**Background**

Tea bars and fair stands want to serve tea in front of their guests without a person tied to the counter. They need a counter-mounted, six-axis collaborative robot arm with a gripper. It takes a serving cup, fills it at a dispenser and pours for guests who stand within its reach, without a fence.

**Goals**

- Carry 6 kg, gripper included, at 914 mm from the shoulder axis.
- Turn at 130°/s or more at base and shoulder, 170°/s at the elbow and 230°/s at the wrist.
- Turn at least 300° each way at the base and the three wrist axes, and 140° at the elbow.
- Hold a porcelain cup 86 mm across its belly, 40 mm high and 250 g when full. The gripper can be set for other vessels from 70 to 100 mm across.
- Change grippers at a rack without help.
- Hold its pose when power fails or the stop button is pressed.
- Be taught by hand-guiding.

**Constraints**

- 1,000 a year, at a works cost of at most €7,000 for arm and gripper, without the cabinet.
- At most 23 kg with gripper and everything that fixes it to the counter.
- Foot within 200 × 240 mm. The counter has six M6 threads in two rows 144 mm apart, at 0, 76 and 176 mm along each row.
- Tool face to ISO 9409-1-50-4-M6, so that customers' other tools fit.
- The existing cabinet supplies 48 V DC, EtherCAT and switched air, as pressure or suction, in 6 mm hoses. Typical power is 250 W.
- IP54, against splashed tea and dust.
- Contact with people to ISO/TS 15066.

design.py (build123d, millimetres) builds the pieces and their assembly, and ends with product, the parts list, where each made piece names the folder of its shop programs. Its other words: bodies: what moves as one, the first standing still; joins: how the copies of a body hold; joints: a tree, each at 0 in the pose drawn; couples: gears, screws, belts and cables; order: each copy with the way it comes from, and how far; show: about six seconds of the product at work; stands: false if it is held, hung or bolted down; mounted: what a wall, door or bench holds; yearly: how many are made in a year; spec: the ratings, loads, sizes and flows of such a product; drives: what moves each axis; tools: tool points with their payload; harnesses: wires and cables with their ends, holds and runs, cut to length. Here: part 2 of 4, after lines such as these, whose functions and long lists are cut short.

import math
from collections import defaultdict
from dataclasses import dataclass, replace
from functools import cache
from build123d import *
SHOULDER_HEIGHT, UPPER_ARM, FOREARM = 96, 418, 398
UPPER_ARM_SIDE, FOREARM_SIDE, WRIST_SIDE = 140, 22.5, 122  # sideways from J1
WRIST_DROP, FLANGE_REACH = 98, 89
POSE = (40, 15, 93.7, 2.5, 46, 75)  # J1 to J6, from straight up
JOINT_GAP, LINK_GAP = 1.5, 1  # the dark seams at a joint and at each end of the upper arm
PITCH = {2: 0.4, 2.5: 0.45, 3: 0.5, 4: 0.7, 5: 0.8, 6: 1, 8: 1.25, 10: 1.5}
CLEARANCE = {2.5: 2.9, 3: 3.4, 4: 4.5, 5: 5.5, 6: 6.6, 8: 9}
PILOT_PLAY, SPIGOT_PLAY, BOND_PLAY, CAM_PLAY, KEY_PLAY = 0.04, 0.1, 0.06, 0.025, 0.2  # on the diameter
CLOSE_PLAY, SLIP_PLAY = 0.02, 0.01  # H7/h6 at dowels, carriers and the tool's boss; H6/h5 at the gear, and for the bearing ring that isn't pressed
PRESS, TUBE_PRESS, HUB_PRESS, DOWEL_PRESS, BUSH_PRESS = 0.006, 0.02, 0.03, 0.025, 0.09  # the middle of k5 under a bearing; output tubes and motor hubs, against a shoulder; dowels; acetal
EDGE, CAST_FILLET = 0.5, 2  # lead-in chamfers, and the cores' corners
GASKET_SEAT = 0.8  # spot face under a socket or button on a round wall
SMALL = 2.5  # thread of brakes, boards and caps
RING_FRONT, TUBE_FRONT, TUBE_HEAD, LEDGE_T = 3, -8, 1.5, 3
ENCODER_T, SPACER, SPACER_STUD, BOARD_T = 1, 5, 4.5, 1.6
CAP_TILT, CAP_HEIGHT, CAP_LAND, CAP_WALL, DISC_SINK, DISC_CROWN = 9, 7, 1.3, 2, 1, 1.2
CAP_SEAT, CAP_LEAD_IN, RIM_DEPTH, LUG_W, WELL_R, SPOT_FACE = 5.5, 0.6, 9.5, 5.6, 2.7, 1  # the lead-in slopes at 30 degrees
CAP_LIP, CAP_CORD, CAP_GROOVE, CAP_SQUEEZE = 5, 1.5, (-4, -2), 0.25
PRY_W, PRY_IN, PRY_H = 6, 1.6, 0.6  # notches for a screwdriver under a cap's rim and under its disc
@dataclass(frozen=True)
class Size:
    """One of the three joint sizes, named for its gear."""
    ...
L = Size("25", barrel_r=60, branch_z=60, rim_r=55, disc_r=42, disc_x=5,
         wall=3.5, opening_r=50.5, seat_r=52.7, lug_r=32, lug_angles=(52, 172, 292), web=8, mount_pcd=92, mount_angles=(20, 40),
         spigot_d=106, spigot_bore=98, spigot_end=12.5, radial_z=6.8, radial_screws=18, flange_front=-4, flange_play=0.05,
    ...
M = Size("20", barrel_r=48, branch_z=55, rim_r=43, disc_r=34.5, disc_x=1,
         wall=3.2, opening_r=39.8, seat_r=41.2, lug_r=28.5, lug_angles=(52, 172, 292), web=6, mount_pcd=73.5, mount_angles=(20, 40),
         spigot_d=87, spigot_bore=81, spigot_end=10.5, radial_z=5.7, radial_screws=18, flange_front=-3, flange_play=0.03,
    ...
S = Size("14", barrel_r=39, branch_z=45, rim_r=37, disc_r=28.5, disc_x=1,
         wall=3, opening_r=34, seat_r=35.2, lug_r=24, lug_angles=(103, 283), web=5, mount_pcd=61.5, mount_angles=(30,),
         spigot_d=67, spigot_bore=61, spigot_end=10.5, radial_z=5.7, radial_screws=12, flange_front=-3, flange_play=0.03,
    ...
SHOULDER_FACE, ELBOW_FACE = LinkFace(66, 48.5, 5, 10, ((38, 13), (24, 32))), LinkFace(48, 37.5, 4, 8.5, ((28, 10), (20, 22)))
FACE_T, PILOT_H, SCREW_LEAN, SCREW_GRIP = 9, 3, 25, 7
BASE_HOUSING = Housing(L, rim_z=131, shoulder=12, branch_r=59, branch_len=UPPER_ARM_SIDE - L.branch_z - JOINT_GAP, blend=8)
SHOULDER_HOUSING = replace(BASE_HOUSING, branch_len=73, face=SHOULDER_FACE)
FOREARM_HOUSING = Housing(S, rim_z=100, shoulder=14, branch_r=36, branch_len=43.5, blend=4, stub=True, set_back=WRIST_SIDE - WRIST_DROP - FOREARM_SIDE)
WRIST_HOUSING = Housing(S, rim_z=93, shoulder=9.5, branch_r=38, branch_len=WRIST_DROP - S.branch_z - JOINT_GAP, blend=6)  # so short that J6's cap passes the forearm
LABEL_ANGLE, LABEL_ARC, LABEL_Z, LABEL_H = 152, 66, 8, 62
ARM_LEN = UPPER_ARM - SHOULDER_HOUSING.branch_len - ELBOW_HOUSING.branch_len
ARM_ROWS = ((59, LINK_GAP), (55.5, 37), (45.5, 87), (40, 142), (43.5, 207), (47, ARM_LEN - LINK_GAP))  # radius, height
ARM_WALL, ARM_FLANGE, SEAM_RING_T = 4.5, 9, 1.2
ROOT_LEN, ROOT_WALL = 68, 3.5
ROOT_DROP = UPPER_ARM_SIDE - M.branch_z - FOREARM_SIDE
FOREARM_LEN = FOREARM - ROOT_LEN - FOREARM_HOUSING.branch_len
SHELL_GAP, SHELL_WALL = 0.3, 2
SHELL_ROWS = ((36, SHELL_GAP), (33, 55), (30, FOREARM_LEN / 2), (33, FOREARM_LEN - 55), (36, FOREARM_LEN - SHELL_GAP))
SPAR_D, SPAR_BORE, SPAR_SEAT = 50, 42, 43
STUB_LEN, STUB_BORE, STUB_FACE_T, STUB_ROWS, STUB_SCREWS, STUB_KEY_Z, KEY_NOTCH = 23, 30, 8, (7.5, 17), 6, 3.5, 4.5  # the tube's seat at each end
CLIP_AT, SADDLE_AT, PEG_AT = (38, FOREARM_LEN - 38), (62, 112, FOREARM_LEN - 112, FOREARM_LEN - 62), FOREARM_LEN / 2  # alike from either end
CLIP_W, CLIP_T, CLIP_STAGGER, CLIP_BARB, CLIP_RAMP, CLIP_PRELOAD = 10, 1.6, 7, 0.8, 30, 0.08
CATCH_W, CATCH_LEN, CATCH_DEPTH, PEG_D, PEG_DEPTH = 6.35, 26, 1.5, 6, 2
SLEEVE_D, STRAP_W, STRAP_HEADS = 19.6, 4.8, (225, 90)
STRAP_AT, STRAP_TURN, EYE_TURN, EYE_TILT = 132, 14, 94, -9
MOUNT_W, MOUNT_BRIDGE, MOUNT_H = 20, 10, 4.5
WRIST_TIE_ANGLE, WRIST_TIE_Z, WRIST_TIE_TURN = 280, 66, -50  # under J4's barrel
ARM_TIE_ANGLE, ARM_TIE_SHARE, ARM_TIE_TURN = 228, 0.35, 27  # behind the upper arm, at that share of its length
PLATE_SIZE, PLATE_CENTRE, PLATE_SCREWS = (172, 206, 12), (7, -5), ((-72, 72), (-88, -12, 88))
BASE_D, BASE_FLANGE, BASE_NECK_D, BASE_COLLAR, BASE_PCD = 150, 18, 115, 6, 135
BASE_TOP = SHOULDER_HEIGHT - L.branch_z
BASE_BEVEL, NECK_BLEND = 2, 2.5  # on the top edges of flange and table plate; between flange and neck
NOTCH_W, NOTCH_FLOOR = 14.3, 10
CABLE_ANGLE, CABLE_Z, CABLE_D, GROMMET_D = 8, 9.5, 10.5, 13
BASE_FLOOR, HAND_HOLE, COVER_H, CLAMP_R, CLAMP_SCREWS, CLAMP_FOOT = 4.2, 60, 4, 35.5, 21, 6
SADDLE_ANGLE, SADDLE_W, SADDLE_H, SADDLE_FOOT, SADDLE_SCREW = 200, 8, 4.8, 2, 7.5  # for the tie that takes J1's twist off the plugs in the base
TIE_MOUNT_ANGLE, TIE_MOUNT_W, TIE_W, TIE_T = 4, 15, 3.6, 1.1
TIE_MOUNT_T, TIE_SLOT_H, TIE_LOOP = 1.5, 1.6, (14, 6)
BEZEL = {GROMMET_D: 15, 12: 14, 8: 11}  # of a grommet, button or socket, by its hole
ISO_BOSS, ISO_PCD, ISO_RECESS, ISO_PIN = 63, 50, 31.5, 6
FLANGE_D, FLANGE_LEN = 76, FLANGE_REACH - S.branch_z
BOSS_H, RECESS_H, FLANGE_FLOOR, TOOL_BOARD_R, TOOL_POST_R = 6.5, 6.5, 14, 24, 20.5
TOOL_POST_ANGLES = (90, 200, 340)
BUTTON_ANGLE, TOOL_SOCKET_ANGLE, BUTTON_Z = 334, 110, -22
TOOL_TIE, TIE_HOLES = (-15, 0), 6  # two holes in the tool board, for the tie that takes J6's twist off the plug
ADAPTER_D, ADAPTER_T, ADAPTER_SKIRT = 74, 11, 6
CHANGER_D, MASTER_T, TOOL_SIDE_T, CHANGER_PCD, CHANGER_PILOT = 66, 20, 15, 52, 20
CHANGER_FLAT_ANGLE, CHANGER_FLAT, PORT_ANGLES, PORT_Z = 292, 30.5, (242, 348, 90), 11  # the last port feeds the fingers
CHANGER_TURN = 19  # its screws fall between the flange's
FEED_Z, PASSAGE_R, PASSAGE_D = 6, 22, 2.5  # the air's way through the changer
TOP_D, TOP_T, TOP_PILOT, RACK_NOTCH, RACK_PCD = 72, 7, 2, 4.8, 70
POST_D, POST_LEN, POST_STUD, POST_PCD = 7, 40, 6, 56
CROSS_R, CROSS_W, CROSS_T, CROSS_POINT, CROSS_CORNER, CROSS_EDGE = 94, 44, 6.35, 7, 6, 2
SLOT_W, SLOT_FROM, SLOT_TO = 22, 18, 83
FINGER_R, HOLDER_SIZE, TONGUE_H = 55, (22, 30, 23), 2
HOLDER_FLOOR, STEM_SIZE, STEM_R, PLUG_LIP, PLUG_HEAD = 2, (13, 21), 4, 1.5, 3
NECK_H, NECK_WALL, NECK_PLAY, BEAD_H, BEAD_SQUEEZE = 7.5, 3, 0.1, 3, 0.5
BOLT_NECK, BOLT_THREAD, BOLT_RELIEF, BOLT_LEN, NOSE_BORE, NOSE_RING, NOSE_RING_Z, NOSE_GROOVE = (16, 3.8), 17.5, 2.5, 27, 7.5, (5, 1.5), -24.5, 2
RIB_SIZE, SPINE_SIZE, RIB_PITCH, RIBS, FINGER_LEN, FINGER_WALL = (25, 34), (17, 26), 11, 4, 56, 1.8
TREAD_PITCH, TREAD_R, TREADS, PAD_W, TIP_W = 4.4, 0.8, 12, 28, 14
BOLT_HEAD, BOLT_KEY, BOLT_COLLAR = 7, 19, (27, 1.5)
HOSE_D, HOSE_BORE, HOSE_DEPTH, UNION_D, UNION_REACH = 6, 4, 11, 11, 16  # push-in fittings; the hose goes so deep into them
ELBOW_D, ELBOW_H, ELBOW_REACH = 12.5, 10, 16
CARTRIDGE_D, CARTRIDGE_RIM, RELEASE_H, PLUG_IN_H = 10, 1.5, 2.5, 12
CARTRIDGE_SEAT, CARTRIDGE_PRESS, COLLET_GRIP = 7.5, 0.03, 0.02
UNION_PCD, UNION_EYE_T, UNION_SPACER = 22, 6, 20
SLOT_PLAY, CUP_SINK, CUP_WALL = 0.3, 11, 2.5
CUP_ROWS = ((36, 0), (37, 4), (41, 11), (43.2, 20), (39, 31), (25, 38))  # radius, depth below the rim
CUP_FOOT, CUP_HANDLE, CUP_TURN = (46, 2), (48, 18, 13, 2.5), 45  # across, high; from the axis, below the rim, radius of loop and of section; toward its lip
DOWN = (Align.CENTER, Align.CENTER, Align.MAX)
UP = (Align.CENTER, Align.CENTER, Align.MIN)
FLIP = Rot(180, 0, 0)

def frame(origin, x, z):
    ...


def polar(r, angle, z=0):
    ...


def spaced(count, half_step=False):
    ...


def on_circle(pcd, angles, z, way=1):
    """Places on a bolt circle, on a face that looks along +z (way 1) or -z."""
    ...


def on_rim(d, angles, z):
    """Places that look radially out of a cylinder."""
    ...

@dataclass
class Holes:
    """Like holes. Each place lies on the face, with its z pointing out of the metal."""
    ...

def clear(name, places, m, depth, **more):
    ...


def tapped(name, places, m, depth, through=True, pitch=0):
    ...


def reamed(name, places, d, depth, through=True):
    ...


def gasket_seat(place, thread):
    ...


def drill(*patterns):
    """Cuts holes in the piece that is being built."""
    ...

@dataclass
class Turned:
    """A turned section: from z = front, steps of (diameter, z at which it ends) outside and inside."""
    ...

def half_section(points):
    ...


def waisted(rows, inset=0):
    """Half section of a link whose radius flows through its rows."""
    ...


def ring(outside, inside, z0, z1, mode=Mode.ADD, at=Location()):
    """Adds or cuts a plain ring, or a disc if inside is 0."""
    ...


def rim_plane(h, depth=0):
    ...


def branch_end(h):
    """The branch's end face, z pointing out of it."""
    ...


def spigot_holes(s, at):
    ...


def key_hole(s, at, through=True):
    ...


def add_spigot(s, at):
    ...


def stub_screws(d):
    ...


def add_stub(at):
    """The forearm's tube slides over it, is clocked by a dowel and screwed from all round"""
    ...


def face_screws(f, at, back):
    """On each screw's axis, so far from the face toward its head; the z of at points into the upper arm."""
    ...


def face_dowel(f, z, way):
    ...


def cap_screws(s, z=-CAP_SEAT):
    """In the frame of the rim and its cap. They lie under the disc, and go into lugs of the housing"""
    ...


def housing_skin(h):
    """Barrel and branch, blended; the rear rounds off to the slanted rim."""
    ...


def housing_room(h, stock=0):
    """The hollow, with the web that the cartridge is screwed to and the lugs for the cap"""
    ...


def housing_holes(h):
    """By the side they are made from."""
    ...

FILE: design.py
@cache
def make_housing(h):
    s = h.size
    with BuildPart() as housing:
        add(housing_skin(h))
        add(housing_room(h), mode=Mode.SUBTRACT)
        Cone(s.bore / 2 + EDGE, s.bore / 2 - EDGE, 2 * EDGE, align=UP, mode=Mode.SUBTRACT)
        slope = CAP_LEAD_IN / math.tan(math.radians(30))
        seat = [(0, -CAP_SEAT), (s.seat_r, -CAP_SEAT), (s.seat_r, -slope), (s.seat_r + 2 * CAP_LEAD_IN, slope), (0, slope)]
        revolve(rim_plane(h).location * half_section(seat), rim_plane(h).location.z_axis, mode=Mode.SUBTRACT)
        holes = housing_holes(h)
        drill(*holes["front"], *holes["web"], *holes["rim"], *holes.get("branch", []), *holes.get("leaning", []))
        if h.spigot:
            add_spigot(s, branch_end(h) * Pos(0, 0, JOINT_GAP))
        if h.stub:
            add_stub(branch_end(h))
    return housing.part


def cap_groove_d(s):
    return 2 * (s.seat_r - CAP_CORD + CAP_SQUEEZE)


def pry_notch(r, z, height, x=0):
    return Pos(x, r - PRY_IN, z) * Box(PRY_W, 8, height, align=(Align.CENTER, Align.MIN, Align.MIN), mode=Mode.PRIVATE)


@cache
def cap_skin(s):
    top = s.disc_r + 1.2
    with BuildPart() as skin:
        for t in (0, 0.5, 1):
            inward = 0.6 * t + 0.4 * t * t
            with BuildSketch(Pos(s.disc_x * inward, 0, CAP_LAND + (CAP_HEIGHT - CAP_LAND) * t)):
                Circle(s.rim_r - (s.rim_r - top) * inward)
        loft()
        ring(2 * s.rim_r, 0, 0, CAP_LAND)
    return skin.part


@cache
def cap_recess(s):
    """The disc's seat, and the wells of the screws that it hides."""
    floor = CAP_HEIGHT - DISC_SINK
    with BuildPart() as recess:
        ring(2 * s.disc_r + 0.3, 0, floor, CAP_HEIGHT + 1, at=Pos(s.disc_x, 0, 0))
        add(pry_notch(s.disc_r, floor - PRY_H, CAP_WALL, s.disc_x))
        with Locations(*cap_screws(s)):
            Cylinder(CLEARANCE[SMALL] / 2 + 0.1, CAP_WALL, align=UP)
        with Locations(*cap_screws(s, CAP_WALL - CAP_SEAT)):
            Cone(WELL_R, WELL_R + 0.15, floor + CAP_SEAT - CAP_WALL, align=UP)
    return recess.part


@cache
def make_cap(s):
    lip, land, roof, (low, high) = cap_groove_d(s) / 2, s.seat_r - 0.2, CAP_HEIGHT - DISC_SINK - CAP_WALL, CAP_GROOVE
    with BuildPart() as cap:
        add(cap_skin(s))
        with BuildSketch():
            Circle(lip - 1.4)
        with BuildSketch(Pos(0.6 * s.disc_x, 0, roof)):
            Circle(s.disc_r + 2.5)
        loft(mode=Mode.SUBTRACT)
        revolve(half_section([(land, 0), (lip - 1.4, 0), (lip - 1.3, -CAP_LIP), (land - 0.3, -CAP_LIP), (land, low - 0.4), (land, low), (lip, low), (lip, high), (land, high)]))  # with the O-ring's groove
        add(pry_notch(s.rim_r, 0, PRY_H), mode=Mode.SUBTRACT)
        with Locations(*cap_screws(s)):
            Cone(WELL_R + 1.3, WELL_R + 1.45, roof + CAP_SEAT + 0.5, align=UP)
        add(cap_recess(s), mode=Mode.SUBTRACT)
    return cap.part


@cache
def make_cap_disc(s):
    with BuildPart() as disc:
        with BuildSketch(Plane.XZ):
            with BuildLine():
                crown = TangentArc((0, DISC_SINK + 0.2 + DISC_CROWN), (s.disc_r - 0.02, DISC_SINK + 0.2), tangent=(1, 0))
                Polyline(crown @ 1, (s.disc_r, 0), (0, 0), crown @ 0)
            make_face()
        revolve()
    return disc.part


def make_rating_label():
    with BuildPart() as label:
        with BuildSketch(Plane.XZ):
            with Locations((L.barrel_r + 0.02, 0)):
                Rectangle(0.2, LABEL_H, align=Align.MIN)
        revolve(revolution_arc=LABEL_ARC)
    return label.part


# ================================================================ links
ARM_ENDS = ((SHOULDER_FACE, Location()), (ELBOW_FACE, Pos(0, 0, ARM_LEN) * FLIP))  # z points into the arm


@cache
def upper_arm_room():
    with BuildPart() as room:
        revolve(waisted(ARM_ROWS, ARM_WALL))
        ring(2 * L.barrel_r, 0, ARM_FLANGE, ARM_LEN - ARM_FLANGE, Mode.INTERSECT)
        fillet(room.faces().filter_by(GeomType.PLANE).edges(), CAST_FILLET)
        for f, at in ARM_ENDS:
            ring(f.pilot - 8, 0, -20, ARM_FLANGE, at=at)
    return room.part


def upper_arm_holes(f, at):
    return [tapped("link screws", face_screws(f, at, 1.5), f.m, ARM_FLANGE + 4),
            reamed("dowel", [at * p for p in face_dowel(f, 0, -1)], 4 - DOWEL_PRESS, ARM_FLANGE)]


def seam_d(row):
    """The step at an end of the upper arm, on which its black sealing ring lies."""
    return 2 * row[0] - 3


def make_upper_arm():
    with BuildPart() as arm:
        revolve(waisted(ARM_ROWS))
        for (f, at), row in zip(ARM_ENDS, (ARM_ROWS[0], ARM_ROWS[-1])):
            ring(seam_d(row), 0, 0, LINK_GAP, at=at)
            revolve(at * Turned(-PILOT_H, [(f.pilot - SPIGOT_PLAY, 1)], [(0, 1)]).sketch)
        add(upper_arm_room(), mode=Mode.SUBTRACT)
        for f, at in ARM_ENDS:
            drill(*upper_arm_holes(f, at))
    return arm.part


def make_seam_ring(row):
    with BuildPart() as seal:
        ring(2 * row[0], seam_d(row), 0, SEAM_RING_T)
    return seal.part


ROOT_END = frame((ROOT_LEN, 0, -ROOT_DROP), (0, 0, 1), (1, 0, 0))


@cache
def root_bend(inset=0):
    """The bend from the elbow's seam to the forearm's, through circles that fan out between its inner and outer side."""
    r0, r1 = M.barrel_r - 0.5, SHELL_ROWS[0][0]
    with BuildPart() as bend:
        for angle in range(0, 91, 15):
            turn = polar(1, angle)
            inner, outer = (Vector(ROOT_LEN - (ROOT_LEN - side * r0) * turn.X, 0, -JOINT_GAP - (ROOT_DROP - JOINT_GAP - side * r1) * turn.Y) for side in (1, -1))
            across = inner - outer
            with BuildSketch(Plane((inner + outer) / 2, across, across.cross(Vector(0, 1, 0)))):
                Circle(across.length / 2 - inset)
        loft()
    return bend.part


@cache
def forearm_root_room(stock=0):
    with BuildPart() as room:
        add(root_bend(ROOT_WALL))
        split(bisect_by=Plane.XY.offset(M.flange_front - LEDGE_T), keep=Keep.BOTTOM)
        split(bisect_by=Plane(ROOT_END).offset(-STUB_FACE_T), keep=Keep.BOTTOM)
        ring(M.ring_d - 2 * stock, 0, M.flange_front - LEDGE_T, 30)
        ring(STUB_BORE, 0, -STUB_FACE_T, STUB_LEN + 15, at=ROOT_END)
    return room.part


def make_forearm_root():
    with BuildPart() as root:
        add(root_bend())
        add(forearm_root_room(), mode=Mode.SUBTRACT)
        add_spigot(M, Location())
        add_stub(ROOT_END)
    return root.part


SPAR_ENDS = (Location(), Pos(0, 0, FOREARM_LEN) * FLIP)  # z points into the tube


def forearm_tube_section():
    seat = STUB_LEN + 1
    return Turned(0, [(SPAR_D, FOREARM_LEN)], [(SPAR_SEAT, seat), (SPAR_BORE, FOREARM_LEN - seat), (SPAR_SEAT, FOREARM_LEN)])


def forearm_tube_holes():
    return [clear("tube screws", [end * p for end in SPAR_ENDS for p in stub_screws(SPAR_D)], 4, (SPAR_D - SPAR_BORE) / 2, sink=2.24 * 4),
            Holes("shell pegs", on_rim(SPAR_D, (90, 270), PEG_AT), PEG_D + 0.2, PEG_DEPTH + 0.3, through=False)]


def make_forearm_tube():
    with BuildPart() as tube:
        revolve(forearm_tube_section().sketch)
        with BuildSketch(*[Plane(end * on_rim(SPAR_D / 2, [0], 0)[0]) for end in SPAR_ENDS]):  # notches for the stubs' dowels
            SlotCenterToCenter(2 * KEY_NOTCH, 4 + CLOSE_PLAY)
        extrude(amount=SPAR_D / 2, mode=Mode.SUBTRACT)
        with BuildSketch(*[Plane(p) for z in CLIP_AT for p in on_rim(SPAR_D - 2 * CATCH_DEPTH, (0, 180), z)]):  # grooves for the shells' barbs
            SlotCenterToCenter(CATCH_LEN, CATCH_W)
        extrude(amount=2 * CATCH_DEPTH, mode=Mode.SUBTRACT)
        drill(*forearm_tube_holes())
    return tube.part


def drafted_slab(z0, z1, y, spread):
    """A slab across the shell, from y outward, whose two faces spread by so much: the mould's draft."""
    with BuildSketch(Plane.YZ, mode=Mode.PRIVATE) as side:
        Polygon((y, z0), (40, z0 - spread), (40, z1 + spread), (y, z1), align=None)
    return extrude(side.sketch, 40, both=True, mode=Mode.PRIVATE)


def clip_inside():
    """A clip's side toward the tube, from the barb's tip up its ramp to the root. The ramp bears on the groove's edge, and draws the shell home."""
    edge, clear_x, rise = math.sqrt(SPAR_D ** 2 - CATCH_W ** 2) / 2 - CLIP_PRELOAD, SPAR_D / 2 + 0.2, math.tan(math.radians(CLIP_RAMP))
    return [(edge - CLIP_BARB, CATCH_W / 2 - CLIP_BARB * rise), (clear_x, CATCH_W / 2 + (clear_x - edge) * rise), (clear_x - 0.3, 36)]


@cache
def shell_clips():
    """Saddles that sit on the tube, a peg that keys into it, and clips that snap into its grooves; those of the two shells pass each other"""
    (tip_x, tip_y), (x, _), (_, root) = inside = clip_inside()
    finger = [*inside[::-1], (tip_x + 0.02, tip_y - 0.6), (x + 0.2, tip_y - 3.6), (x + CLIP_T - 0.2, tip_y - 3.6), (x + CLIP_T + 0.2, root)]
    with BuildPart() as clips:
        for z in SADDLE_AT:
            add(drafted_slab(z - 0.5, z + 0.5, 12, 0.3))
        ring(SPAR_D, 0, 0, FOREARM_LEN, Mode.SUBTRACT)
        for z in CLIP_AT:
            for side in (1, -1):
                middle = z + side * CLIP_STAGGER
                with BuildSketch(Plane.XY.offset(middle), mode=Mode.PRIVATE) as section:
                    Polygon(*[(side * x, y) for x, y in finger][::side], align=None)
                add(extrude(section.sketch, CLIP_W, both=True, mode=Mode.PRIVATE) & drafted_slab(middle - CLIP_W / 2, middle + CLIP_W / 2, -2, 0.5))
        with Locations(*on_rim(SPAR_D - 2 * PEG_DEPTH, [90], PEG_AT)):
            Cone(PEG_D / 2, PEG_D / 2 + 0.15, 10, align=UP)
            Cone(PEG_D / 2 - 1.1, PEG_D / 2 - 1.25, 10, align=UP, mode=Mode.SUBTRACT)
        revolve(waisted(SHELL_ROWS, SHELL_WALL / 2), mode=Mode.INTERSECT)
    return clips.part


def shell_room():
    """Half section of the shells' inside: a row of short tapers"""
    wall = Edge.make_spline([Vector(r - SHELL_WALL, z) for r, z in SHELL_ROWS])
    return half_section([(0, SHELL_ROWS[0][1]), *(tuple(wall @ (k / 9))[:2] for k in range(10)), (0, SHELL_ROWS[-1][1])])


@cache
def make_forearm_shell():
    with BuildPart() as shell:
        revolve(waisted(SHELL_ROWS) - shell_room(), revolution_arc=180)
        add(drafted_slab(SHELL_GAP, FOREARM_LEN - SHELL_GAP, 0, -0.4), mode=Mode.INTERSECT)
        add(shell_clips())
    return shell.part


# ================================================================ base
BOLT_ANGLES, BASE_DOWEL_ANGLES = spaced(4, True), (90, 270)
CABLE_ENTRY = on_rim(BASE_D - 2 * GASKET_SEAT, [CABLE_ANGLE], CABLE_Z)[0]
CABLE_CLAMP = Rot(0, 0, CABLE_ANGLE) * Pos(CLAMP_R, 0, BASE_FLOOR)
TIE_SADDLE = Rot(0, 0, SADDLE_ANGLE) * Pos(CLAMP_R, 0, BASE_FLOOR)


def table_plate_holes():
    t = PLATE_SIZE[2]
    screws = [Pos(PLATE_CENTRE[0] + x, PLATE_CENTRE[1] + y, t) for x in PLATE_SCREWS[0] for y in PLATE_SCREWS[1]]
    return [clear("table screws", screws, 6, t, counterbore=(11, 7)), tapped("base bolts", on_circle(BASE_PCD, BOLT_ANGLES, t), 8, t),
            reamed("dowels", on_circle(BASE_PCD, BASE_DOWEL_ANGLES, t), 6 - DOWEL_PRESS, t)]


def make_table_plate():
    with BuildPart() as plate:
        with BuildSketch(Pos(*PLATE_CENTRE)):
            RectangleRounded(*PLATE_SIZE[:2], 3)
        extrude(amount=PLATE_SIZE[2])
        chamfer(plate.edges().group_by(Axis.Z)[-1], BASE_BEVEL)
        drill(*table_plate_holes())
    return plate.part


def base_section():
    shoulder, end = BASE_TOP - JOINT_GAP, BASE_TOP + L.spigot_end
    return Turned(0, [(BASE_D, BASE_FLANGE), (BASE_NECK_D, shoulder - BASE_COLLAR), (2 * L.barrel_r, shoulder), (L.spigot_d, end)],
                  [(HAND_HOLE, BASE_FLOOR), (L.ring_d, BASE_TOP + L.flange_front), (L.spigot_bore, end)])


def clamp_screws(z):
    return on_circle(CLAMP_SCREWS, (90, 270), z, -1)


def base_holes():
    return [clear("bolts", on_circle(BASE_PCD, BOLT_ANGLES, NOTCH_FLOOR), 8, NOTCH_FLOOR),
            reamed("dowels", on_circle(BASE_PCD, BASE_DOWEL_ANGLES, 0, -1), 6.03, 7, through=False),
            key_hole(L, Pos(0, 0, BASE_TOP), through=False), tapped("tie saddle", [TIE_SADDLE * Pos(0, SADDLE_SCREW, -BASE_FLOOR) * FLIP], SMALL, BASE_FLOOR),
            clear("cable clamp", [CABLE_CLAMP * p for p in clamp_screws(-BASE_FLOOR)], 3, BASE_FLOOR, sink=2.24 * 3 + 0.4),
            gasket_seat(CABLE_ENTRY, GROMMET_D), Holes("way for the cable", [CABLE_ENTRY], GROMMET_D, (BASE_D - L.ring_d) / 2, through=False)]


def make_base():
    with BuildPart() as base:
        revolve(base_section().sketch)
        fillet(base.edges().filter_by_position(Axis.Z, BASE_FLANGE - 0.1, BASE_FLANGE + 0.1).filter_by(GeomType.CIRCLE).sort_by(SortBy.RADIUS)[0], NECK_BLEND)
        revolve(half_section([(BASE_D / 2, BASE_FLANGE - BASE_BEVEL), (BASE_D / 2, BASE_FLANGE), (BASE_D / 2 - BASE_BEVEL, BASE_FLANGE)]), mode=Mode.SUBTRACT)
        with BuildSketch(Plane.XY.offset(NOTCH_FLOOR)):
            for angle in BOLT_ANGLES:
                SlotCenterPoint(polar(BASE_D / 2, angle), polar(BASE_PCD / 2, angle), NOTCH_W)
        extrude(amount=BASE_FLANGE - NOTCH_FLOOR, mode=Mode.SUBTRACT)
        drill(*base_holes(), spigot_holes(L, Pos(0, 0, BASE_TOP)))
    return base.part


# ================================================================ tool flange and gripper
FLANGE_SPIGOT = Pos(0, 0, -FLANGE_LEN) * FLIP
BUTTON, TOOL_SOCKET = on_rim(FLANGE_D - 2 * GASKET_SEAT, (BUTTON_ANGLE, TOOL_SOCKET_ANGLE), BUTTON_Z)
FLANGE_WALL = (FLANGE_D - S.ring_d) / 2


def tool_flange_section():
    return Turned(-FLANGE_LEN - S.spigot_end, [(S.spigot_d, JOINT_GAP - FLANGE_LEN), (FLANGE_D, -BOSS_H), (ISO_BOSS - 0.02, 0)],
                  [(S.spigot_bore, -FLANGE_LEN - S.flange_front), (S.ring_d, -FLANGE_FLOOR), (0, -RECESS_H), (ISO_RECESS, 0)])


def tool_posts(z):
    return on_circle(2 * TOOL_POST_R, TOOL_POST_ANGLES, z, -1)


def tool_flange_holes():
    return [tapped("tool screws", on_circle(ISO_PCD, spaced(4, True), 0), 6, 9, through=False),
            reamed("tool pin", on_circle(ISO_PCD, [0], 0), ISO_PIN + 0.01, 6, through=False),  # H7
            tapped("board posts", tool_posts(-FLANGE_FLOOR), SMALL, 5, through=False),
            gasket_seat(BUTTON, 12), tapped("button", [BUTTON], 12, FLANGE_WALL + 0.2, pitch=1),
            gasket_seat(TOOL_SOCKET, 8), tapped("socket", [TOOL_SOCKET], 8, FLANGE_WALL + 0.2, pitch=1)]


def make_tool_flange():
    with BuildPart() as flange:
        revolve(tool_flange_section().sketch)
        drill(*tool_flange_holes(), spigot_holes(S, FLANGE_SPIGOT), key_hole(S, FLANGE_SPIGOT, through=False))
    return flange.part

def tool_board_holes():
    """For the posts, and for the tie."""
    return [FLIP * p for p in tool_posts(-BOARD_T)] + [Pos(*TOOL_TIE) * p for p in on_circle(TIE_HOLES, (0, 180), BOARD_T)]


def make_tool_board():
    with BuildPart() as board:
        ring(2 * TOOL_BOARD_R, 0, 0, BOARD_T)
        drill(Holes("posts and tie", tool_board_holes(), SMALL + 0.2, BOARD_T))
    return board.part


def adapter_section():
    return Turned(-ADAPTER_SKIRT, [(ADAPTER_D, ADAPTER_T)], [(ISO_BOSS + CLOSE_PLAY, 0), (CHANGER_PILOT, ADAPTER_T)])


def changer_screws(z, way=1):
    return on_circle(CHANGER_PCD, [CHANGER_TURN + angle for angle in spaced(4)], z, way)


def adapter_holes():
    return [clear("flange screws", on_circle(ISO_PCD, spaced(4, True), ADAPTER_T), 6, ADAPTER_T, counterbore=(11, 6.3)),
            reamed("tool pin", on_circle(ISO_PCD, [0], ADAPTER_T), ISO_PIN - DOWEL_PRESS, ADAPTER_T),
            tapped("changer screws", changer_screws(ADAPTER_T), 4, ADAPTER_T)]


def make_adapter():
    with BuildPart() as adapter:
        revolve(adapter_section().sketch)
        drill(*adapter_holes())
    return adapter.part


def changer_flat(z):
    """Cuts the flat with two holes on which a signal module can be screwed."""
    flat = on_rim(2 * CHANGER_FLAT, [CHANGER_FLAT_ANGLE], z)[0]
    with Locations(flat):
        Box(CHANGER_D, CHANGER_D, 5, align=UP, mode=Mode.SUBTRACT)
    drill(Holes("module", [flat * Pos(0, y, 0) for y in (-5, 5)], 3, 2))


CHANGER_PORTS, FEED_PORT = on_rim(CHANGER_D, PORT_ANGLES, PORT_Z), on_rim(CHANGER_D, PORT_ANGLES, FEED_Z)[-1]


def air_passage(port, face, way):
    """From a port to the face at which the changer's halves meet and seal"""
    return (Holes("cross hole", [port], PASSAGE_D, CHANGER_D / 2 - PASSAGE_R + PASSAGE_D),
            Holes("passage", on_circle(2 * PASSAGE_R, PORT_ANGLES[-1:], face, way), PASSAGE_D + 0.5, abs(face - port.position.Z) + PASSAGE_D))


def make_changer_master():
    with BuildPart() as master:
        revolve(Turned(-3, [(CHANGER_PILOT - PILOT_PLAY, 0), (CHANGER_D, MASTER_T), (30, MASTER_T + 7)], [(0, MASTER_T + 7)]).sketch)
        changer_flat(8)
        drill(clear("screws", changer_screws(MASTER_T), 4, MASTER_T, counterbore=(7.5, 5)), Holes("ports", CHANGER_PORTS, 5, 4.5), *air_passage(CHANGER_PORTS[-1], MASTER_T, 1))
    return master.part


def make_changer_tool_side():
    with BuildPart() as plate:
        revolve(Turned(0, [(CHANGER_D, TOOL_SIDE_T)], [(30.04, 7.5), (4, TOOL_SIDE_T - TOP_PILOT - EDGE), (CHANGER_PILOT, TOOL_SIDE_T)]).sketch)
        changer_flat(TOOL_SIDE_T / 2)
        drill(Holes("screws", changer_screws(TOOL_SIDE_T), 4, 9), Holes("port", [FEED_PORT], 5, 4.5), *air_passage(FEED_PORT, 0, -1))
    return plate.part


def gripper_top_section():
    return Turned(-TOP_PILOT, [(CHANGER_PILOT - PILOT_PLAY, 0), (TOP_D, TOP_T)], [(0, TOP_T)])


RACK_ANGLES = [CHANGER_FLAT_ANGLE + angle for angle in spaced(3, True)]


def gripper_posts(z):
    return on_circle(POST_PCD, spaced(4, True), z)


def gripper_top_holes():
    return [clear("changer screws", changer_screws(TOP_T), 4, TOP_T), tapped("posts", gripper_posts(TOP_T), 4, TOP_T)]


def make_gripper_top():
    """Joins the posts to the changer. In the tool rack it lies on a fork, whose pins stand in its notches."""
    with BuildPart() as top:
        revolve(gripper_top_section().sketch)
        with BuildSketch():
            with PolarLocations(CHANGER_FLAT, 1, CHANGER_FLAT_ANGLE):
                Rectangle(TOP_D, TOP_D, align=(Align.MIN, Align.CENTER))
            for angle in RACK_ANGLES:
                SlotCenterPoint(polar(TOP_D / 2 + RACK_NOTCH, angle), polar(RACK_PCD / 2, angle), RACK_NOTCH)
        extrude(amount=TOP_T, mode=Mode.SUBTRACT)
        drill(*gripper_top_holes())
    return top.part


def cross_outline():
    """Four arms, each ending in a blunt point."""
    half, corner = CROSS_W / 2, CROSS_R - CROSS_POINT
    with BuildSketch(mode=Mode.PRIVATE) as outline:
        with PolarLocations(0, 4):
            Polygon((0, -half), (corner, -half), (CROSS_R, 0), (corner, half), (0, half), align=None)
        fillet(outline.vertices(), CROSS_CORNER)
    return outline.sketch


def union_screws(z):
    return on_circle(UNION_PCD, (45, 225), z, -1)


def union_threads():
    return tapped("union's spacers", union_screws(0), SMALL, CROSS_T)


def make_gripper_cross():
    with BuildPart() as cross:
        extrude(cross_outline(), CROSS_T)
        fillet(cross.edges().filter_by(Axis.Z, reverse=True), CROSS_EDGE)
        with BuildSketch(), PolarLocations((SLOT_FROM + SLOT_TO) / 2, 4):
            RectangleRounded(SLOT_TO - SLOT_FROM, SLOT_W, 3)
        extrude(amount=CROSS_T, mode=Mode.SUBTRACT)
        drill(Holes("posts", gripper_posts(CROSS_T), 4.8, CROSS_T), union_threads())
    return cross.part


BEAD_SEAT = HOLDER_SIZE[2] - NECK_H + BEAD_SQUEEZE
PLUG_SHOULDER = HOLDER_SIZE[2] - NECK_H + BEAD_H
PLUG_END = PLUG_SHOULDER + PLUG_HEAD
HOLDER_POCKETS = ((NECK_WALL + NECK_PLAY, BEAD_SEAT), (NECK_PLAY, HOLDER_FLOOR))  # beyond the stem's outline, and floor


def stem_outline(grow=0):
    """The stem of a finger's plug, or, grown, what lies round it."""
    with BuildSketch(mode=Mode.PRIVATE) as outline:
        RectangleRounded(STEM_SIZE[0] + 2 * grow, STEM_SIZE[1] + 2 * grow, STEM_R + grow)
    return outline.sketch


def finger_holder_hole():
    return Holes("hollow bolt", [Pos(0, 0, -TONGUE_H) * FLIP], 10.5, TONGUE_H + HOLDER_FLOOR)


@cache
def make_finger_holder():
    length, width, height = HOLDER_SIZE
    with BuildPart() as holder:
        with BuildSketch():
            RectangleRounded(length, width, 2)
        extrude(amount=height)
        Box(length, SLOT_W - SLOT_PLAY, TONGUE_H, align=DOWN)  # slides in the cross's slot
        for grow, floor in HOLDER_POCKETS:
            extrude(Pos(0, 0, floor) * stem_outline(grow), height, mode=Mode.SUBTRACT)
        chamfer(holder.faces().sort_by(Axis.Z)[-1].inner_wires()[0].edges(), EDGE)
        drill(finger_holder_hole())
    return holder.part


def finger_plug_holes():
    foot = [Pos(0, 0, HOLDER_FLOOR) * FLIP]
    return [tapped("hollow bolt", foot, 10, 11, through=False, pitch=1), reamed("air way", foot, NOSE_BORE, PLUG_END - HOLDER_FLOOR)]


@cache
def make_finger_plug():
    """Buttoned into a finger's neck. The hollow bolt draws it onto the holder's floor, and its head then clamps and seals the neck's bead"""
    with BuildPart() as plug:
        extrude(Pos(0, 0, HOLDER_FLOOR) * stem_outline(), PLUG_SHOULDER - HOLDER_FLOOR)
        extrude(Pos(0, 0, PLUG_SHOULDER) * stem_outline(PLUG_LIP), PLUG_HEAD)
        chamfer(plug.edges().group_by(Axis.Z)[0], EDGE)
        chamfer(plug.edges().group_by(Axis.Z)[-1], PLUG_LIP)
        drill(*finger_plug_holes())
    return plug.part


def hollow_bolt_section():
    neck_d, neck_len = BOLT_NECK
    return Turned(-BOLT_LEN, [(NOSE_BORE - SPIGOT_PLAY, -BOLT_THREAD), (10, -neck_len), (neck_d, 0), (BOLT_COLLAR[0], BOLT_HEAD)], [(0, BOLT_HEAD)])


BOLT_RUN_OUT = -BOLT_NECK[1] - BOLT_RELIEF
BOLT_GROOVES = ((NOSE_RING[0], NOSE_RING_Z - NOSE_GROOVE / 2, NOSE_RING_Z + NOSE_GROOVE / 2), (8.5, BOLT_RUN_OUT, -BOLT_NECK[1]))  # O-ring, thread relief


def hollow_bolt_holes():
    head = [Pos(0, 0, BOLT_HEAD)]
    return [Holes("cartridge", head, CARTRIDGE_D - CARTRIDGE_PRESS, CARTRIDGE_SEAT + 0.6, False, reamed=True, full=CARTRIDGE_SEAT + 0.1), Holes("air way", head, 2.8, BOLT_HEAD + BOLT_LEN)]


@cache
def make_hollow_bolt():
    """Clamps a finger in its holder and the holder to the cross, and leads the air in from a push-in cartridge in its head; an O-ring on its nose keeps the air out of the thread."""
    with BuildPart() as bolt:
        revolve(hollow_bolt_section().sketch)
        for d, z0, z1 in BOLT_GROOVES:
            ring(12, d, z0, z1, Mode.SUBTRACT)
        with BuildSketch(Plane.XY.offset(BOLT_COLLAR[1])):
            Circle(BOLT_KEY)
            RegularPolygon(BOLT_KEY / 2, 6, major_radius=False, mode=Mode.SUBTRACT)
        extrude(amount=BOLT_HEAD, mode=Mode.SUBTRACT)
        drill(*hollow_bolt_holes())
    return bolt.part


FINGER_FACE = -RIB_SIZE[0] / 2 + 0.5  # the flat side that grips


@cache
def finger_body(inset=0):
    """Four bellows on a spine, behind a flat pad: air stretches the back, and the finger curls. With an inset, its chamber."""
    with BuildPart() as body:
        with BuildSketch():
            RectangleRounded(SPINE_SIZE[0] - 2 * inset, SPINE_SIZE[1] - 2 * inset, 6 - inset)
        extrude(amount=RIBS * RIB_PITCH - 4)
        for k in range(RIBS):
            with BuildPart(mode=Mode.PRIVATE) as rib:
                with BuildSketch(Pos(1, 0, 1 + k * RIB_PITCH + inset)):
                    RectangleRounded(RIB_SIZE[0] - 2 * inset, RIB_SIZE[1] - 2 * inset, 10 - inset)
                extrude(amount=RIB_PITCH - 1 - 2 * inset)
                fillet(rib.edges().filter_by(Axis.Z, reverse=True), 4.6 - inset)
            add(rib.part)
        if inset:
            split(bisect_by=Plane.YZ.offset(FINGER_FACE + 3.5))
        else:
            with BuildPart(mode=Mode.PRIVATE) as pad:
                with BuildSketch(Plane.XZ):
                    Polygon((FINGER_FACE, 0), (-4, 0), (-4, RIBS * RIB_PITCH - 4), (9, RIBS * RIB_PITCH - 4), (FINGER_FACE + 4, FINGER_LEN), (FINGER_FACE, FINGER_LEN), align=None)
                extrude(amount=PAD_W / 2, both=True)
                with BuildSketch(Plane.YZ):  # it narrows to the tip
                    Polygon((PAD_W / 2, RIBS * RIB_PITCH - 2), (PAD_W / 2, FINGER_LEN), (TIP_W / 2, FINGER_LEN), align=None)
                    mirror(about=Plane.YZ)
                extrude(amount=RIB_SIZE[0], both=True, mode=Mode.SUBTRACT)
            add(pad.part)
            with Locations(*[(FINGER_FACE, 0, TREAD_PITCH * k) for k in range(1, TREADS + 1)]):  # the tread
                Cylinder(TREAD_R, RIB_SIZE[1], rotation=(90, 0, 0), mode=Mode.SUBTRACT)
    return body.part


@cache
def finger_chamber():
    with BuildPart() as chamber:
        add(finger_body(FINGER_WALL))
        split(bisect_by=Plane.XY.offset(2))
        extrude(Pos(0, 0, -NECK_H) * stem_outline(2 * NECK_PLAY), NECK_H + 2)
        extrude(Pos(0, 0, BEAD_H - NECK_H) * stem_outline(PLUG_LIP), PLUG_HEAD)  # for the plug's head
    return chamber.part


@cache
def finger_neck():
    with BuildPart() as neck:
        extrude(stem_outline(NECK_WALL), -NECK_H)
        chamfer(neck.edges().group_by(Axis.Z)[0], 0.8)
    return neck.part


@cache
def make_finger():
    with BuildPart() as finger:
        add(finger_body())
        add(finger_neck())
        add(finger_chamber(), mode=Mode.SUBTRACT)
    return finger.part


# ================================================================ bought parts
def hexagon(across_flats, z0, z1, mode=Mode.ADD):
    with BuildSketch(Plane.XY.offset(z0), mode=Mode.PRIVATE) as sketch:
        RegularPolygon(across_flats / 2, 6, major_radius=False)
    extrude(sketch.sketch, z1 - z0, mode=mode)


HEADS = {"ISO4762": {2.5: (4.5, 2.5, 2), 3: (5.5, 3, 2.5), 4: (7, 4, 3), 5: (8.5, 5, 4), 6: (10, 6, 5), 8: (13, 8, 6)},  # across, high, key
         "ISO7380": {2.5: (4.7, 1.4, 1.5), 4: (7.6, 2.2, 2.5)},
         "ISO10642": {2.5: (5.6, 1.55, 1.5), 3: (6.72, 1.86, 2), 4: (8.96, 2.48, 2.5)}}


@cache
def make_screw(standard, m, length):
    across, high, key = HEADS[standard][m]
    r, top = across / 2, 0 if standard == "ISO10642" else high
    head = {"ISO4762": [(m / 2, 0), (r, 0), (r, 0.9 * high), (0.9 * r, high)],
            "ISO7380": [(m / 2, 0), (r, 0), (0.92 * r, 0.4 * high), (0.42 * r, high)],
            "ISO10642": [(m / 2, -high), (r, 0)]}[standard]
    with BuildPart() as screw:
        revolve(half_section([(0, -length), (0.38 * m, -length), (m / 2, 0.12 * m - length), *head, (0, top)]))
        hexagon(key, top - 0.55 * high, top, Mode.SUBTRACT)
    return screw.part


@cache
def make_set_screw(m, length):
    with BuildPart() as screw:
        Cylinder(m / 2, length, align=DOWN)
        chamfer(screw.edges().sort_by(Axis.Z)[0], 0.12 * m)
        hexagon(0.45 * m, -0.6 * m, 0, Mode.SUBTRACT)
    return screw.part


@cache
def make_dowel(d, length):
    with BuildPart() as dowel:
        Cylinder(d / 2, length, align=UP)
        chamfer(dowel.edges().filter_by(GeomType.CIRCLE), d / 10)
    return dowel.part


@cache
def make_o_ring(bore, cord):
    with BuildPart() as o_ring:
        Torus((bore + cord) / 2, cord / 2)
    return o_ring.part


def spacer_floor(length):
    return max(0.6, length - 6)


@cache
def make_spacer(length):
    with BuildPart() as spacer:
        hexagon(4, 0, length)
        ring(SMALL, 0, -SPACER_STUD, 0)
        ring(SMALL, 0, spacer_floor(length), length, Mode.SUBTRACT)
    return spacer.part


@cache
def make_gripper_post():
    with BuildPart() as post:
        ring(POST_D, 0, 0, POST_LEN)
        ring(4, 0, -POST_STUD, 0)
        ring(4, 0, POST_LEN - 10, POST_LEN, Mode.SUBTRACT)
    return post.part


def mouth(reach, angle=0, z=0):
    """Of a fitting's port that lies square to its z; the hose leaves along the mouth's z."""
    return on_rim(2 * reach, [angle], z)[0]


def push_in_ports(d, reach, *mouths):
    """Adds barrels with their release rings, which meet in a ball, and bores them."""
    with Locations(mouths[0] * Pos(0, 0, -reach) * Rot(20, 30, 0)):
        Sphere(d / 2 - 0.4)
    for at in mouths:
        revolve(at * Turned(-reach + 1, [(d - 1.4, d / 2 - reach + 0.3), (d, -2.2), (HOSE_D + 1.6, -1), (d - 0.8, 0)], [(0, 0)], 0.6).sketch, at.z_axis)
    with Locations(mouths[0] * Pos(0, 0, -reach) * Rot(20, 30, 0)):
        Sphere(HOSE_D / 2 + 0.2, mode=Mode.SUBTRACT)
    for at in mouths:
        ring(HOSE_BORE, 0, 1 - reach, 0, Mode.SUBTRACT, at)
        ring(HOSE_D, 0, -min(HOSE_DEPTH, reach - 5), 0, Mode.SUBTRACT, at)


FEED_H, FEED_REACH = FINGER_R - CHANGER_D / 2, 13
PLUG_IN_MOUTHS = mouth(UNION_REACH), Pos(0, 0, UNION_REACH)
UNION_MOUTHS = [mouth(UNION_REACH, angle) for angle in spaced(4)]


@cache
def make_elbow_fitting(height=ELBOW_H, reach=ELBOW_REACH):
    with BuildPart() as elbow:
        ring(5, 0, -4, 0)
        hexagon(8, 0, 3)
        ring(7.6, 0, 3, height)
        push_in_ports(ELBOW_D, reach, mouth(reach, z=height))
        ring(PASSAGE_D, 0, -4, height, Mode.SUBTRACT)
    return elbow.part


@cache
def make_plug_in_fitting(ports):
    """An elbow, or with two ports a tee, whose stem goes into a push-in port as a hose would."""
    tip = -PLUG_IN_H - HOSE_DEPTH
    with BuildPart() as fitting:
        revolve(Turned(tip, [(HOSE_D, -UNION_D / 2 - 1), (UNION_D - 2, 0)], [(0, 0)]).sketch)
        push_in_ports(UNION_D, UNION_REACH, *PLUG_IN_MOUTHS[:ports])
        ring(HOSE_BORE, 0, tip, 0, Mode.SUBTRACT)
    return fitting.part


def make_cross_union():
    with BuildPart() as union:
        with BuildSketch(), PolarLocations(UNION_PCD / 2, 4, 45):  # its mounting eyes
            Circle(3.6)
            Circle(1.5, mode=Mode.SUBTRACT)
        extrude(amount=UNION_EYE_T / 2, both=True)
        push_in_ports(UNION_D, UNION_REACH, *UNION_MOUTHS)
    return union.part


@cache
def make_cartridge():
    with BuildPart() as sleeve:
        revolve(Turned(-CARTRIDGE_SEAT, [(CARTRIDGE_D, 0), (CARTRIDGE_D + 1.5, CARTRIDGE_RIM)], [(HOSE_BORE, CARTRIDGE_RIM + RELEASE_H - HOSE_DEPTH), (HOSE_D - COLLET_GRIP, CARTRIDGE_RIM)], 0.2).sketch)
    return sleeve.part


@cache
def make_release_ring():
    with BuildPart() as collar:
        revolve(Turned(CARTRIDGE_RIM, [(HOSE_D + 2, CARTRIDGE_RIM + 0.8), (CARTRIDGE_D + 1, CARTRIDGE_RIM + RELEASE_H)], [(HOSE_D + 0.2, CARTRIDGE_RIM + RELEASE_H)], 0.3).sketch)
    return collar.part


def make_panel_part(thread, length, high, mouth, deep):
    """A button or socket that is screwed into a wall from outside, with its gasket under the bezel."""
    with BuildPart() as part:
        revolve(Turned(-length, [(thread, 0), (BEZEL[thread], high)], [(0, high - deep), (mouth, high)], 0.3).sketch)
    return part.part


def make_guide_button():
    with BuildPart() as button:
        add(make_panel_part(12, 9, high=2, mouth=10, deep=0.8))
        ring(4.9, 0, 1, 2.4)
    return button.part


def make_button_face():
    with BuildPart() as face:
        ring(9.9, 5, 1.2, 2.2)
    return face.part


def make_grommet():
    with BuildPart() as grommet:
        revolve(Turned(-10, [(GROMMET_D + 0.7, 0), (BEZEL[GROMMET_D], 2.5)], [(CABLE_D, 2.5)], 0.4).sketch)
    return grommet.part


def make_cable_clamp():
    middle = CABLE_Z - BASE_FLOOR
    with BuildPart() as clamp:
        with BuildSketch(Plane.YZ):
            Rectangle(CLAMP_SCREWS + 7, 2 * CLAMP_FOOT)
            SlotCenterPoint((0, 0), (0, middle), CABLE_D + 4)
            SlotCenterPoint((0, 0), (0, middle), CABLE_D - 0.4, mode=Mode.SUBTRACT)  # it bites the jacket
        extrude(amount=3.5, both=True)
        split(bisect_by=Plane.XY)
        drill(tapped("screws", clamp_screws(0), 3, CLAMP_FOOT))
    return clamp.part


def make_base_cover():
    with BuildPart() as cover:
        revolve(Turned(0, [(HAND_HOLE + 0.3, COVER_H)], [(0, 1.8), (HAND_HOLE - 4, COVER_H)]).sketch)
    return cover.part


def make_tie_saddle():
    with BuildPart() as saddle:
        with BuildSketch(Pos(0, SADDLE_SCREW / 2)):
            SlotCenterToCenter(SADDLE_SCREW, SADDLE_W - 1, rotation=90)
        extrude(amount=SADDLE_FOOT)
        Box(SADDLE_W, SADDLE_W, SADDLE_H, align=UP)
        with Locations((0, 0, SADDLE_FOOT)):
            Box(SADDLE_W, TIE_W + 0.4, TIE_T + 0.4, align=UP, mode=Mode.SUBTRACT)
        drill(clear("screw", [Pos(0, SADDLE_SCREW, SADDLE_FOOT)], SMALL, SADDLE_FOOT))
    return saddle.part


def make_mount_tie():
    """An empty loop through the tie mount."""
    length, height = TIE_LOOP
    middle = TIE_MOUNT_T + TIE_SLOT_H + height / 2
    with BuildPart() as tie:
        with BuildSketch(Plane.YZ), Locations((0, middle)):
            SlotOverall(length + 2 * TIE_T, height + 2 * TIE_T)
            SlotOverall(length, height, mode=Mode.SUBTRACT)
        extrude(amount=TIE_W / 2, both=True)
        with Locations((0, length / 2 + 2.3, middle)):
            Box(TIE_W + 2.4, 4.2, 6)
    return tie.part


def make_tie_mount():
    with BuildPart() as mount:
        with BuildSketch():
            RectangleRounded(TIE_MOUNT_W, TIE_MOUNT_W, 1)
        extrude(amount=TIE_MOUNT_T)
        Box(8, 8, 4.5, align=UP)
        with Locations((0, 0, TIE_MOUNT_T)):
            for turn in (0, 90):
                Box(TIE_MOUNT_W, 4, TIE_SLOT_H, rotation=(0, 0, turn), align=UP, mode=Mode.SUBTRACT)
    return mount.part


STRAP_R = SHELL_ROWS[2][0] + 0.05
STRAP_EYE = Pos(0, STRAP_R + 4, 0) * Rot(0, EYE_TURN, 0) * Rot(EYE_TILT, 0, 0) * Pos(0, SLEEVE_D / 2 + 1.1, 0)


def make_hose_strap():
    """Two linked ties: one round the forearm, one round the sleeve."""
    with BuildPart() as strap:
        for d, at in ((2 * STRAP_R, Location()), (SLEEVE_D, STRAP_EYE)):
            ring(d + 2.2, d, -STRAP_W / 2, STRAP_W / 2, at=at)
        with Locations((0, STRAP_R + 2.4, 0)):
            Box(4, 3.6, 4)
        with Locations(*on_rim(2 * STRAP_R + 1, [STRAP_HEADS[0]], 0), STRAP_EYE * on_rim(SLEEVE_D + 1, [STRAP_HEADS[1]], 0)[0]):
            Box(STRAP_W + 2.5, 7, 4.5, align=UP)
    return strap.part


ARM_LINE = Spline(*[(r, 0, z) for r, z in ARM_ROWS])
ARM_TIE = Rot(0, 0, ARM_TIE_ANGLE) * frame(ARM_LINE @ ARM_TIE_SHARE, ARM_LINE % ARM_TIE_SHARE, (ARM_LINE % ARM_TIE_SHARE).rotate(Axis.Y, 90)) * Rot(0, 0, ARM_TIE_TURN)
WRIST_TIE = on_rim(2 * S.barrel_r, [WRIST_TIE_ANGLE], WRIST_TIE_Z)[0] * Rot(0, 0, WRIST_TIE_TURN)
WRIST_ROWS = ((S.barrel_r, 0), (S.barrel_r, FOREARM_HOUSING.rim_z))


def make_sleeve_mount(rows, at):
    """A tie mount whose soft foot bends to the link that it sticks on. The sleeve lies on its bridge, along x."""
    top, skin = (at.inverse() * revolve(waisted(rows, inset), Axis.Z) for inset in (-TIE_MOUNT_T, -0.05))
    with BuildPart() as mount:
        with BuildSketch():
            RectangleRounded(MOUNT_W, MOUNT_W, 4)
        extrude(amount=MOUNT_W / 2, both=True)
        add(top, mode=Mode.INTERSECT)
        Box(MOUNT_BRIDGE, MOUNT_BRIDGE, 2 * MOUNT_H)
        add(skin, mode=Mode.SUBTRACT)
        with Locations((0, 0, TIE_MOUNT_T + 0.1)):
            Box(STRAP_W + 0.4, MOUNT_BRIDGE, TIE_SLOT_H, align=UP, mode=Mode.SUBTRACT)
    return mount.part


def make_cup():
    """A bellied serving cup with a foot, a pouring lip and a loop handle."""
    (rim, _), (_, depth), (out, down, loop, section) = CUP_ROWS[0], CUP_ROWS[-1], CUP_HANDLE
    lip = frame((rim - 8, 0, 16), (0, 1, 0), (0.6, 0, -1))
    with BuildPart() as cup:
        revolve(waisted(CUP_ROWS).rotate(Axis.Z, 90))
        ring(CUP_FOOT[0], CUP_FOOT[0] - 2 * CUP_WALL, depth, depth + CUP_FOOT[1])
        with Locations((-out, 0, down)):
            Torus(loop, section, rotation=(90, 0, 0))
        with Locations(lip):
            Cone(4, 10, 28, align=UP)
            Cone(4 - CUP_WALL, 10 - CUP_WALL, 28, align=UP, mode=Mode.SUBTRACT)
        split(bisect_by=Plane.XY)
        revolve(waisted([(r, z * (1 - CUP_WALL / depth)) for r, z in CUP_ROWS], CUP_WALL).rotate(Axis.Z, 90), mode=Mode.SUBTRACT)
    return cup.part


# ================================================================ where the axes lie
ON_PLATE = Pos(0, 0, PLATE_SIZE[2])
LINK1 = ON_PLATE * Rot(0, 0, POSE[0])
LINK2 = LINK1 * Pos(0, 0, SHOULDER_HEIGHT) * Rot(-POSE[1], 0, 0)
LINK3 = LINK2 * Pos(0, 0, UPPER_ARM) * Rot(-POSE[2], 0, 0)
LINK4 = LINK3 * Pos(0, 0, FOREARM) * Rot(-POSE[3], 0, 0)
LINK5 = LINK4 * Pos(WRIST_SIDE, 0, WRIST_DROP) * Rot(0, 0, POSE[4])
HAND = LINK5 * Pos(FLANGE_REACH, 0, 0) * Rot(POSE[5], 0, 0) * Rot(0, 90, 0)
AT1 = LINK1 * Pos(0, 0, BASE_TOP)
AT2 = LINK2 * frame((UPPER_ARM_SIDE - L.branch_z, 0, 0), (0, 0, 1), (1, 0, 0))
AT3 = LINK2 * frame((UPPER_ARM_SIDE - M.branch_z, 0, UPPER_ARM), (0, 0, -1), (1, 0, 0))
AT4 = LINK3 * frame((FOREARM_SIDE + FOREARM_HOUSING.branch_z, 0, FOREARM), (0, 0, -1), (-1, 0, 0))
AT5 = LINK4 * frame((WRIST_SIDE, 0, S.branch_z), (-1, 0, 0), (0, 0, -1))
AT6 = LINK5 * frame((S.branch_z, 0, 0), (0, 0, -1), (-1, 0, 0))
ARM_AT = AT2 * branch_end(SHOULDER_HOUSING)
ROOT_AT = LINK3 * frame((UPPER_ARM_SIDE - M.branch_z, 0, 0), (0, 0, 1), (1, 0, 0))
FOREARM_AT = ROOT_AT * ROOT_END
TOOL_BOARD_AT = HAND * Pos(0, 0, -FLANGE_FLOOR - SPACER) * FLIP


@dataclass
class Joint:
    """at: its cartridge and housing; out: the spigot on its output; motor and output: the bodies that carry them."""
    name: str
    size: Size
    at: Location
    out: Location
    motor: str
    output: str
    range: tuple
    rated: float
    peak: float
    speed: float


def beyond(at, h):
    return at * branch_end(h) * Pos(0, 0, JOINT_GAP)


# The ranges are the controller's; within them it must also keep the links clear of the table and of each other.
JOINTS = [Joint("J1", L, AT1, ON_PLATE * Pos(0, 0, BASE_TOP), "shoulder", "base", (-360, 360), 120, 200, 150),
          Joint("J2", L, AT2, beyond(AT1, BASE_HOUSING), "upper arm", "shoulder", (-360 - POSE[1], 360 - POSE[1]), 120, 200, 150),
          Joint("J3", M, AT3, ROOT_AT, "upper arm", "forearm", (-160 - POSE[2], 160 - POSE[2]), 60, 107, 190),
          Joint("J4", S, AT4, beyond(AT5, WRIST_HOUSING), "forearm", "wrist 1", (-360 - POSE[3], 360 - POSE[3]), 14, 36, 260),
          Joint("J5", S, AT5, beyond(AT6, WRIST_HOUSING), "wrist 1", "wrist 2", (-360 - POSE[4], 360 - POSE[4]), 14, 36, 260),
          Joint("J6", S, AT6, HAND * FLANGE_SPIGOT, "wrist 2", "hand", (-360, 360), 14, 36, 260)]
J1, J2, J3, J4, J5, J6 = JOINTS
GEAR_RATIO = 101  # 200 teeth in 202, the rigid ring turning

# ================================================================ parts list, in the order of assembly
pieces, places, bodies, joins, couples, drives = {}, defaultdict(list), defaultdict(list, base=[]), [], [], []
WHITE, WHITE_PLASTIC, BRIGHT = "#eef0f2 paint", "#eef0f2 plastic", "anodised aluminium"
AL, CAST = "aluminium 6061-T6", "aluminium A356"
CATALOGUE = {  # ratings, and grams of flexspline, gear ring, wave generator, stator, rotor, brake, disc and bearing
    L: ("400 W 1.5 N m", "2 N m 7 W", (650, 510, 150, 475, 215, 180, 6, 24)),
    M: ("250 W 0.75 N m", "1.2 N m 5 W", (400, 300, 75, 235, 105, 125, 4, 21)),
    S: ("100 W 0.22 N m", "0.4 N m 4 W", (200, 135, 38, 125, 21, 63, 2, 8))}


def made(name, material, finish, **more):
    pieces[name] = {"folder": name.lower().replace(" ", "_"), "material": material, "finish": finish, **more}
    return name


def bought(name, what, material, finish, grams, **more):
    pieces[name] = {"bought": what, "material": material, "finish": finish, "grams": grams, **more}
    return name


def standard(name, what):
    pieces[name] = {"bought": what}
    return name


def screw(m, length, kind="Screw"):
    return standard(f"{kind} M{m:g}x{length}", f"{ {'Screw': 'ISO4762', 'Button screw': 'ISO7380', 'Sunk screw': 'ISO10642'}[kind]} M{m:g}x{length}")


def dowel(d, length):
    return standard(f"Dowel {d}x{length}", f"ISO2338 {d}x{length}")


def spacer(length, finish="brass"):
    return bought(f"Spacer {length} mm", f"hexagon spacer M{SMALL}x{length}, male and female", "brass", finish, length / 10,
                  threads=[thread(True, SMALL, 0, -SPACER_STUD), thread(False, SMALL, length, spacer_floor(length))])


def xyz(at, point=(0, 0, 0)):
    return [round(v, 3) for v in (at * Pos(point)).position]


def way(at, direction=(0, 0, 1)):
    return [round(v, 6) for v in (at * Pos(direction)).position - at.position]


def thread(male, d, z0, z1, at=Location(), pitch=0):
    return {"male": male, "d": d, "pitch": pitch or PITCH[d], "from": xyz(at, (0, 0, z0)), "to": xyz(at, (0, 0, z1))}


def copy(piece, body, at):
    places[piece].append(at)
    bodies[body].append(name := f"{piece}-{len(places[piece])}")
    return name


class Steps(list):
    """An order of assembly. Each copy comes along the z of its place, from that side (1) or the other (-1)."""

    def bring(self, names, at, travel, side=1):
        self.append({"put": names, **({"from": way(at, (0, 0, side)), "travel": travel} if any("put" in step for step in self) else {})})

    def put(self, piece, body, at, travel=30, side=1, **joined):
        self.bring([name := copy(piece, body, at)], at, travel, side)
        joins.extend([name, other, how] for how, other in joined.items())
        return name

    def drive(self, piece, body, at, spots, travel):
        """Like fasteners: all in one step if they lie parallel."""
        spots = [at * spot for spot in spots]
        names = [copy(piece, body, spot) for spot in spots]
        if all(Vector(way(spot)).dot(Vector(way(spots[0]))) > 0.999 for spot in spots):
            self.bring(names, spots[0], travel)
        else:
            for name, spot in zip(names, spots):
                self.bring([name], spot, travel)
        return names

    def fit(self, name, steps, at, travel, side=1):
        self.append({"group": name, "steps": steps})
        self.bring(["@" + name], at, travel, side)
